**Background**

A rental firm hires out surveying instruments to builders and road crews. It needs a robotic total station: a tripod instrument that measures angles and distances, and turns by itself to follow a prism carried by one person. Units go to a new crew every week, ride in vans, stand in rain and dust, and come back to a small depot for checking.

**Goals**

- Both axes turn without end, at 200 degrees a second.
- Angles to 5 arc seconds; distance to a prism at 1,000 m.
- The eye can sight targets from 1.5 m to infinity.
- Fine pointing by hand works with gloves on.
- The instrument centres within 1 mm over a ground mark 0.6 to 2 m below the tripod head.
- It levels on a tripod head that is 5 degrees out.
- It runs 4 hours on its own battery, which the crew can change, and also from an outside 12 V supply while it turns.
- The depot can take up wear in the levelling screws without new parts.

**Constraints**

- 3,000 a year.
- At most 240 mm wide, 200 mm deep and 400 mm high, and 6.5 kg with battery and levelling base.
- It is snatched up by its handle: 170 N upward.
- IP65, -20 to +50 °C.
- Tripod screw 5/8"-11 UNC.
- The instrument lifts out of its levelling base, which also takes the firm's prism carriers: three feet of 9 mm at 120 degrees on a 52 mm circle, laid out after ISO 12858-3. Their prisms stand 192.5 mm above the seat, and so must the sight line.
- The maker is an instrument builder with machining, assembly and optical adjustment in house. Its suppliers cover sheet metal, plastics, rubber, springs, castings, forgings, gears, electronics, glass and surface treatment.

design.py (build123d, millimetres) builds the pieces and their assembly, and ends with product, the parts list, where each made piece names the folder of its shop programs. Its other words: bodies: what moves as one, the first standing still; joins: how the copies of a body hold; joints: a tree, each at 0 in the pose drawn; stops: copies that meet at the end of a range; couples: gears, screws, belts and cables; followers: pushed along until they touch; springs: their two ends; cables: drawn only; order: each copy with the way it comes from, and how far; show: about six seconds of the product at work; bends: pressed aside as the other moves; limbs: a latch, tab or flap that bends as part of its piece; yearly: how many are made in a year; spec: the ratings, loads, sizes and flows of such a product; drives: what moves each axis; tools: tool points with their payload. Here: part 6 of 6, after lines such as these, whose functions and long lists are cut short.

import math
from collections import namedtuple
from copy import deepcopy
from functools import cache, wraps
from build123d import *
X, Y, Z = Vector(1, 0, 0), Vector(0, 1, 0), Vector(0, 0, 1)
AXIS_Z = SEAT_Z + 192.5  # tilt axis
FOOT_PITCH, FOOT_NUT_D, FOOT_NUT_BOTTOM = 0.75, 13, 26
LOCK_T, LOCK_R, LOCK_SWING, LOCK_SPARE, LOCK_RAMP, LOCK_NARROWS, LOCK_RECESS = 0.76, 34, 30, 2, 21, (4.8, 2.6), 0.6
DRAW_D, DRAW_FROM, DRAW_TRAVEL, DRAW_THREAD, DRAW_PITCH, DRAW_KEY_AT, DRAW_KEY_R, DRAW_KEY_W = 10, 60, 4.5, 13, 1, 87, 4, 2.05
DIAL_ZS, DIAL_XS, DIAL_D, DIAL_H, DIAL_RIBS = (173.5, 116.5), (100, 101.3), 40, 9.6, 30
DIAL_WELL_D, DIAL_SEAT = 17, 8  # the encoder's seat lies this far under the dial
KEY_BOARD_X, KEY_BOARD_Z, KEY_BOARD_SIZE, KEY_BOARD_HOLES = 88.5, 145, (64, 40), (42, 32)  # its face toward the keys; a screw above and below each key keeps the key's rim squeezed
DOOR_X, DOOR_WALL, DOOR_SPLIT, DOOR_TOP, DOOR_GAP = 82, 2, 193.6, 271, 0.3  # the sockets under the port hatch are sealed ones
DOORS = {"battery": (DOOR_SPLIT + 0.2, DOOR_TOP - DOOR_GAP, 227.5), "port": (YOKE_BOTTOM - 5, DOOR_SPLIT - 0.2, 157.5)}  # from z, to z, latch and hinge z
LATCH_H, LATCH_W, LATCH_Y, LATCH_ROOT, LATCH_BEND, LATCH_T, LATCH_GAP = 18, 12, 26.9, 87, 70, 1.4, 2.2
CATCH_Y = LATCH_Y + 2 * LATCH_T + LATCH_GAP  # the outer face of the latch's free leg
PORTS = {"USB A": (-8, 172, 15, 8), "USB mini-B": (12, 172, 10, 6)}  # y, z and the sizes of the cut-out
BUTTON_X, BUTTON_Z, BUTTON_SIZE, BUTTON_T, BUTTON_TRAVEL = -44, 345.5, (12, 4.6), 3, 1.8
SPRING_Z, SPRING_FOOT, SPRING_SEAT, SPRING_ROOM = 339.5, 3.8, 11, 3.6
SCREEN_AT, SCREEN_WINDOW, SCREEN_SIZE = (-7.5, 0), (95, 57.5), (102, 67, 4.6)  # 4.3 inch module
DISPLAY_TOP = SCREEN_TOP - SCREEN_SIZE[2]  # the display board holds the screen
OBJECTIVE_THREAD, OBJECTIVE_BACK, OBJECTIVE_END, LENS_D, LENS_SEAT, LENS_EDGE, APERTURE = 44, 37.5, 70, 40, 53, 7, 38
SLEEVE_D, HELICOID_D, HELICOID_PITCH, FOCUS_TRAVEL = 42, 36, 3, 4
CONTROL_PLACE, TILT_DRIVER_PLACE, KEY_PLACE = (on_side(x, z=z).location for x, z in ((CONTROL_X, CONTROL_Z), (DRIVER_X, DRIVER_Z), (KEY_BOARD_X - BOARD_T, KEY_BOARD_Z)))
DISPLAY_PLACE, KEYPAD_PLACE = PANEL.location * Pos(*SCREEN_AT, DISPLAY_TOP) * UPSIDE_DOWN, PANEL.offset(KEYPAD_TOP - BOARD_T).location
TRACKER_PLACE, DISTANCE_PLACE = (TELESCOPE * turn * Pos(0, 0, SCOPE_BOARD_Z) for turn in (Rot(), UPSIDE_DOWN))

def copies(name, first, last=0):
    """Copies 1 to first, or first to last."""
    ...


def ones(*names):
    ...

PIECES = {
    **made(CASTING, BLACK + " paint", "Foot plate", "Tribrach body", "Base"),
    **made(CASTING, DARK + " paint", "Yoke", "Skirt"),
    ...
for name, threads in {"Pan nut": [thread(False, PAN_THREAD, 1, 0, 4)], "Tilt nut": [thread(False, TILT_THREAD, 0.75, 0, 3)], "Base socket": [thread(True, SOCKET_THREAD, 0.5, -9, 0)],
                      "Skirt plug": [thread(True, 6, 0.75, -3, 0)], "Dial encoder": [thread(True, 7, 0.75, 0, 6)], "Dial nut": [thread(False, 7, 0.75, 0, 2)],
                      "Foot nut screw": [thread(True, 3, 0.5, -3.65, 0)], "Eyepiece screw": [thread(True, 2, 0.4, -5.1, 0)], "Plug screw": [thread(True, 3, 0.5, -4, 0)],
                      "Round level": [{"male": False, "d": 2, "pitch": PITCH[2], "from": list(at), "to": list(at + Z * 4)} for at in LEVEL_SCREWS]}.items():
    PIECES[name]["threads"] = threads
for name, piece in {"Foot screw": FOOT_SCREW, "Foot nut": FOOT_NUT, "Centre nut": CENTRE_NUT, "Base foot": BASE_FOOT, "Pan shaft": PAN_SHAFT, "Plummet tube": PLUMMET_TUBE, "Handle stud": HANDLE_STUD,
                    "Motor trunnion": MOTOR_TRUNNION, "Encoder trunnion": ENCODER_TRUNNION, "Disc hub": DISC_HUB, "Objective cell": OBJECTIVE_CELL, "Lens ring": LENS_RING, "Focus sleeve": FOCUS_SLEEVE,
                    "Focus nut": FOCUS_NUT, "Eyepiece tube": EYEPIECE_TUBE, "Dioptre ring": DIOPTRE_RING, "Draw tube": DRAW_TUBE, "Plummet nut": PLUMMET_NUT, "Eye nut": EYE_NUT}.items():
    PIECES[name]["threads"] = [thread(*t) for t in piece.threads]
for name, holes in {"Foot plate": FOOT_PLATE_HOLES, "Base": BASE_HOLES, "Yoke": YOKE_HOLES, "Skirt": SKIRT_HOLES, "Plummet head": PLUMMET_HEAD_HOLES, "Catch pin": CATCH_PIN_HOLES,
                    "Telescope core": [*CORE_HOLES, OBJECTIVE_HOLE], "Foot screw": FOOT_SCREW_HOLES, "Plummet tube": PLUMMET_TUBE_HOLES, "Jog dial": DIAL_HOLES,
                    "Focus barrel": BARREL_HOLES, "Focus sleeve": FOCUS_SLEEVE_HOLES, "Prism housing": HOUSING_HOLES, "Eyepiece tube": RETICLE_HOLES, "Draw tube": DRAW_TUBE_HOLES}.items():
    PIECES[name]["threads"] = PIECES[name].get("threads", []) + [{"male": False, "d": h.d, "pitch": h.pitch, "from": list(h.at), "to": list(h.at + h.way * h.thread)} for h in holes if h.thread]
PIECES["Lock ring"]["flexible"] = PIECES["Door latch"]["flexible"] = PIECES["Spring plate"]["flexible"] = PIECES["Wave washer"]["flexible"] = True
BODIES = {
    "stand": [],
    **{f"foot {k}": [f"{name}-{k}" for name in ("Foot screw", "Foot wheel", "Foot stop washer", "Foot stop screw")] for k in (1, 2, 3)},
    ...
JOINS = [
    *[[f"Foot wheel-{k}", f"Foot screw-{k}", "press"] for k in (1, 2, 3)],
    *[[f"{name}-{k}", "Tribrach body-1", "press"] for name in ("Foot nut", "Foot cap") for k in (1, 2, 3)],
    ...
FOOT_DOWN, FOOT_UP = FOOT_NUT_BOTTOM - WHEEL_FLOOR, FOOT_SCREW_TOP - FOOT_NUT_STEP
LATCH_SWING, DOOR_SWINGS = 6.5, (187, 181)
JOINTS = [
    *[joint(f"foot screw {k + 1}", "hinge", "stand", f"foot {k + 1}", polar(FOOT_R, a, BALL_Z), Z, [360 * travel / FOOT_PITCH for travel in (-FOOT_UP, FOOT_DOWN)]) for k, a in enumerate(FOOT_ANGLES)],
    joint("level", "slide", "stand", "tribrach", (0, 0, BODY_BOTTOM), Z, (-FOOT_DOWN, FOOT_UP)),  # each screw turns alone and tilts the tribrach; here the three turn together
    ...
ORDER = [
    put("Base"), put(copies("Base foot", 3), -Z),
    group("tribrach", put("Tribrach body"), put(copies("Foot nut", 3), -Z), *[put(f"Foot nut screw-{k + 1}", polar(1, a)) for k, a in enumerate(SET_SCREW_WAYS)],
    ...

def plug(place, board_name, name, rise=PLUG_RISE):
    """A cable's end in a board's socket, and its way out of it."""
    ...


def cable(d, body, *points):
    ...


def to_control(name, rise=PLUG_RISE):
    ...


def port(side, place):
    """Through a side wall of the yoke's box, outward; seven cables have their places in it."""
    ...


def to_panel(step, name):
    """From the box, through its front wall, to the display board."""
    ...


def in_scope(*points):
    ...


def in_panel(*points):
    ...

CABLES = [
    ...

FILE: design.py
    *[cable(2.2, "yoke", (13 - DOOR_X, -PORTS[name][0], PORTS[name][1]), *loop, *port(-1, place)[::-1], (-28, -2 - place, 148), (-4, -24, 146),
            (14 + 3 * step, -33, 136), *to_panel(step, name))
      for name, place, step, loop in (("USB A", 3, 0, [(-62, 9, 169), (-62, 13, 161), (-68, 21, 156), (-75, 23, 146), (-77, 16, 138), (-73, 7, 138), (-66, 6, 145)]),
                                      ("USB mini-B", 4, -1, [(-62, -12, 168), (-62, -15, 159), (-68, -20, 151), (-74, -18, 141), (-74, -9, 136), (-67, 1, 141)]))],
    cable(2.6, "yoke", *plug(KEY_PLACE, "key", "control", 3), (79, -23, 126), (81, -24, 108), (83, -14, 96), (84, 4, 94), (84, 18, 98), (81, 17, 107), (79, 2, 106), (77, -8, 106), *to_control("keys")),
    *[cable(1.4, "yoke", (x - DIAL_SEAT - 5, 6, z), (x - DIAL_SEAT - 7, 13, z), (78, 17, (z + KEY_BOARD_Z) / 2), *plug(KEY_PLACE, "key", name, 3)[::-1])
      for name, x, z in zip(("upper dial", "lower dial"), DIAL_XS, DIAL_ZS)],
    cable(1.2, "yoke", *plug(KEYPAD_PLACE, "keypad", "display", 2), *in_panel((42, 13, -13.3), (37, 13.5, -17)), *plug(DISPLAY_PLACE, "display", "keypad")[::-1]),  # a ribbon of 14 cores
    cable(0.3, "yoke", *in_panel(*[(SCREEN_AT[0], y, DISPLAY_TOP + z) for y, z in ((-SCREEN_SIZE[1] / 2, 0.7), (-41, 0.7), (-42.5, -1.8), (-40, -2.8), (-37, -2.6))])),
    cable(2, "yoke", (79, 0, AXIS_Z - 6.25), (79, 3, 220), (76, 18, 195), (76, 22, 160), (77, 25, 135), *to_control("telescope")),
    cable(2, "telescope", *in_scope((56, 0, 0), (26, 0, 0), (19, 0, 7), (19, -1, 38), (17, -6, 45)), *plug(TRACKER_PLACE, "tracker", "yoke", 4)[::-1]),
    cable(2, "telescope", *plug(TRACKER_PLACE, "tracker", "distance", 4), *in_scope((-17, -6, 45), (-19, -1, 38), (-19, -1, -38), (-17, -6, -45)), *plug(DISTANCE_PLACE, "distance", "tracker", 4)[::-1]),
    *[cable(1.6, "telescope", *in_scope(*[(side * x, y, side * z) for x, y, z in ((12, 5.5, 24), (18, 5.5, 28), (19, 5.5, 38), (17, 10, 45))]), *plug(place, name, "module", 4)[::-1])
      for side, place, name in ((1, TRACKER_PLACE, "tracker"), (-1, DISTANCE_PLACE, "distance"))],
    cable(1.2, "telescope", *in_scope((2, 34.2, 41), (2, 30, 43), (3, 24, 49), (4, 6, 51), (0, -2, 50), (-7, 3, 49), (-8, 16, 49)), *plug(TRACKER_PLACE, "tracker", "guide light", 4)[::-1]),
]

product = {
    "name": "Robotic total station",
    "yearly": 3000,
    "pieces": PIECES,
    "bodies": BODIES,
    "joins": JOINS,
    "joints": JOINTS,
    "limbs": [{"name": f"latch {k}", "of": f"Door latch-{k}", "box": [[LATCH_BEND, CATCH_Y - 2 * LATCH_T, -LATCH_H], [92, 42, LATCH_H]], "at": [-LATCH_BEND, LATCH_T / 2 - CATCH_Y, z], "axis": list(-Z),
               "range": [0, LATCH_SWING]} for k, (_, _, z) in enumerate(DOORS.values(), 1)],
    "couples": [
        {"follows": "level", "drive": "foot screw 1", "ratio": -FOOT_PITCH / 360, "between": ["Foot nut-1", "Foot screw-1"]},
        *[{"follows": f"foot screw {k}", "drive": "level", "ratio": -360 / FOOT_PITCH, "between": [f"Foot screw-{k}", f"Foot nut-{k}"]} for k in (2, 3)],
        {"follows": "focus lens", "drive": "focus", "ratio": -HELICOID_PITCH / 360, "between": ones("Focus nut", "Focus sleeve")},
        {"follows": "draw tube", "drive": "plummet focus", "ratio": -DRAW_PITCH / 360, "between": ones("Draw tube", "Plummet nut")},
    ],
    "followers": [{"joint": "detent", "between": ones("Lock plunger ball", "Lock ring"), "toward": -1}],
    "bends": [["Lock ring-1", foot] for foot in copies("Base foot", 3)],
    "stops": [
        {"joint": "level", "at": -FOOT_DOWN, "between": ["Foot nut-1", "Foot wheel-1"]},
        {"joint": "level", "at": FOOT_UP, "between": ["Foot nut-1", "Foot stop washer-1"]},
        *[{"joint": "lock", "at": at, "between": ones("Lock ring", "Lock cover")} for at in (0, LOCK_SWING)],
        *[{"joint": "draw tube", "at": at, "between": ones("Draw tube", "Plummet dowel")} for at in (0, DRAW_TRAVEL)],
        {"joint": "release", "at": BUTTON_TRAVEL, "between": ones("Release button", "Post rear")},
        {"joint": "focus lens", "at": -FOCUS_TRAVEL, "between": ones("Focus nut", "Prism housing")},
        {"joint": "focus lens", "at": FOCUS_TRAVEL, "between": ones("Focus nut", "Focus barrel")},
    ],
    "springs": [{"copy": "Button spring-1", "from": ["yoke", [BUTTON_X, SPRING_SEAT, SPRING_Z]], "to": ["release button", [BUTTON_X, SPRING_FOOT, SPRING_Z]]}],
    "drives": [
        {"joint": "pan", "by": ones("Pan magnet ring", "Pan coil ring"), "rated": 0.12, "peak": 0.33, "speed": 200, "brake": False},
        {"joint": "tilt", "by": ones("Tilt coil ring", "Tilt magnet ring"), "rated": 0.06, "peak": 0.15, "speed": 200, "brake": False},
    ],
    "tools": [{"on": "Objective cell-1", "at": [0, OBJECTIVE_END, AXIS_Z], "payload_kg": 0}],  # it carries nothing but its telescope
    "cables": CABLES,
    "order": ORDER,
    "show": [
        {"move": {"upper dial": 120, "tilt": 25}, "seconds": 1},
        {"move": {"lower dial": 240, "pan": 70, "tilt": -10}, "seconds": 1.2},
        {"move": {"focus": 300}, "seconds": 0.8},
        {"move": {"pan": 250, "tilt": 190}, "seconds": 1.6},
        {"move": {"pan": 0, "tilt": 0, "focus": 0}, "seconds": 1.8},
    ],
    "spec": {"size": [212, 172, 355], "grams": 5700, "volts": 7.2, "watts": 11, "run_hours": 4, "ip": 65,
             "loads": [{"on": "Grip-1", "newtons": 170, "way": list(Z)}]},  # picked up with a jerk: three times its weight
}
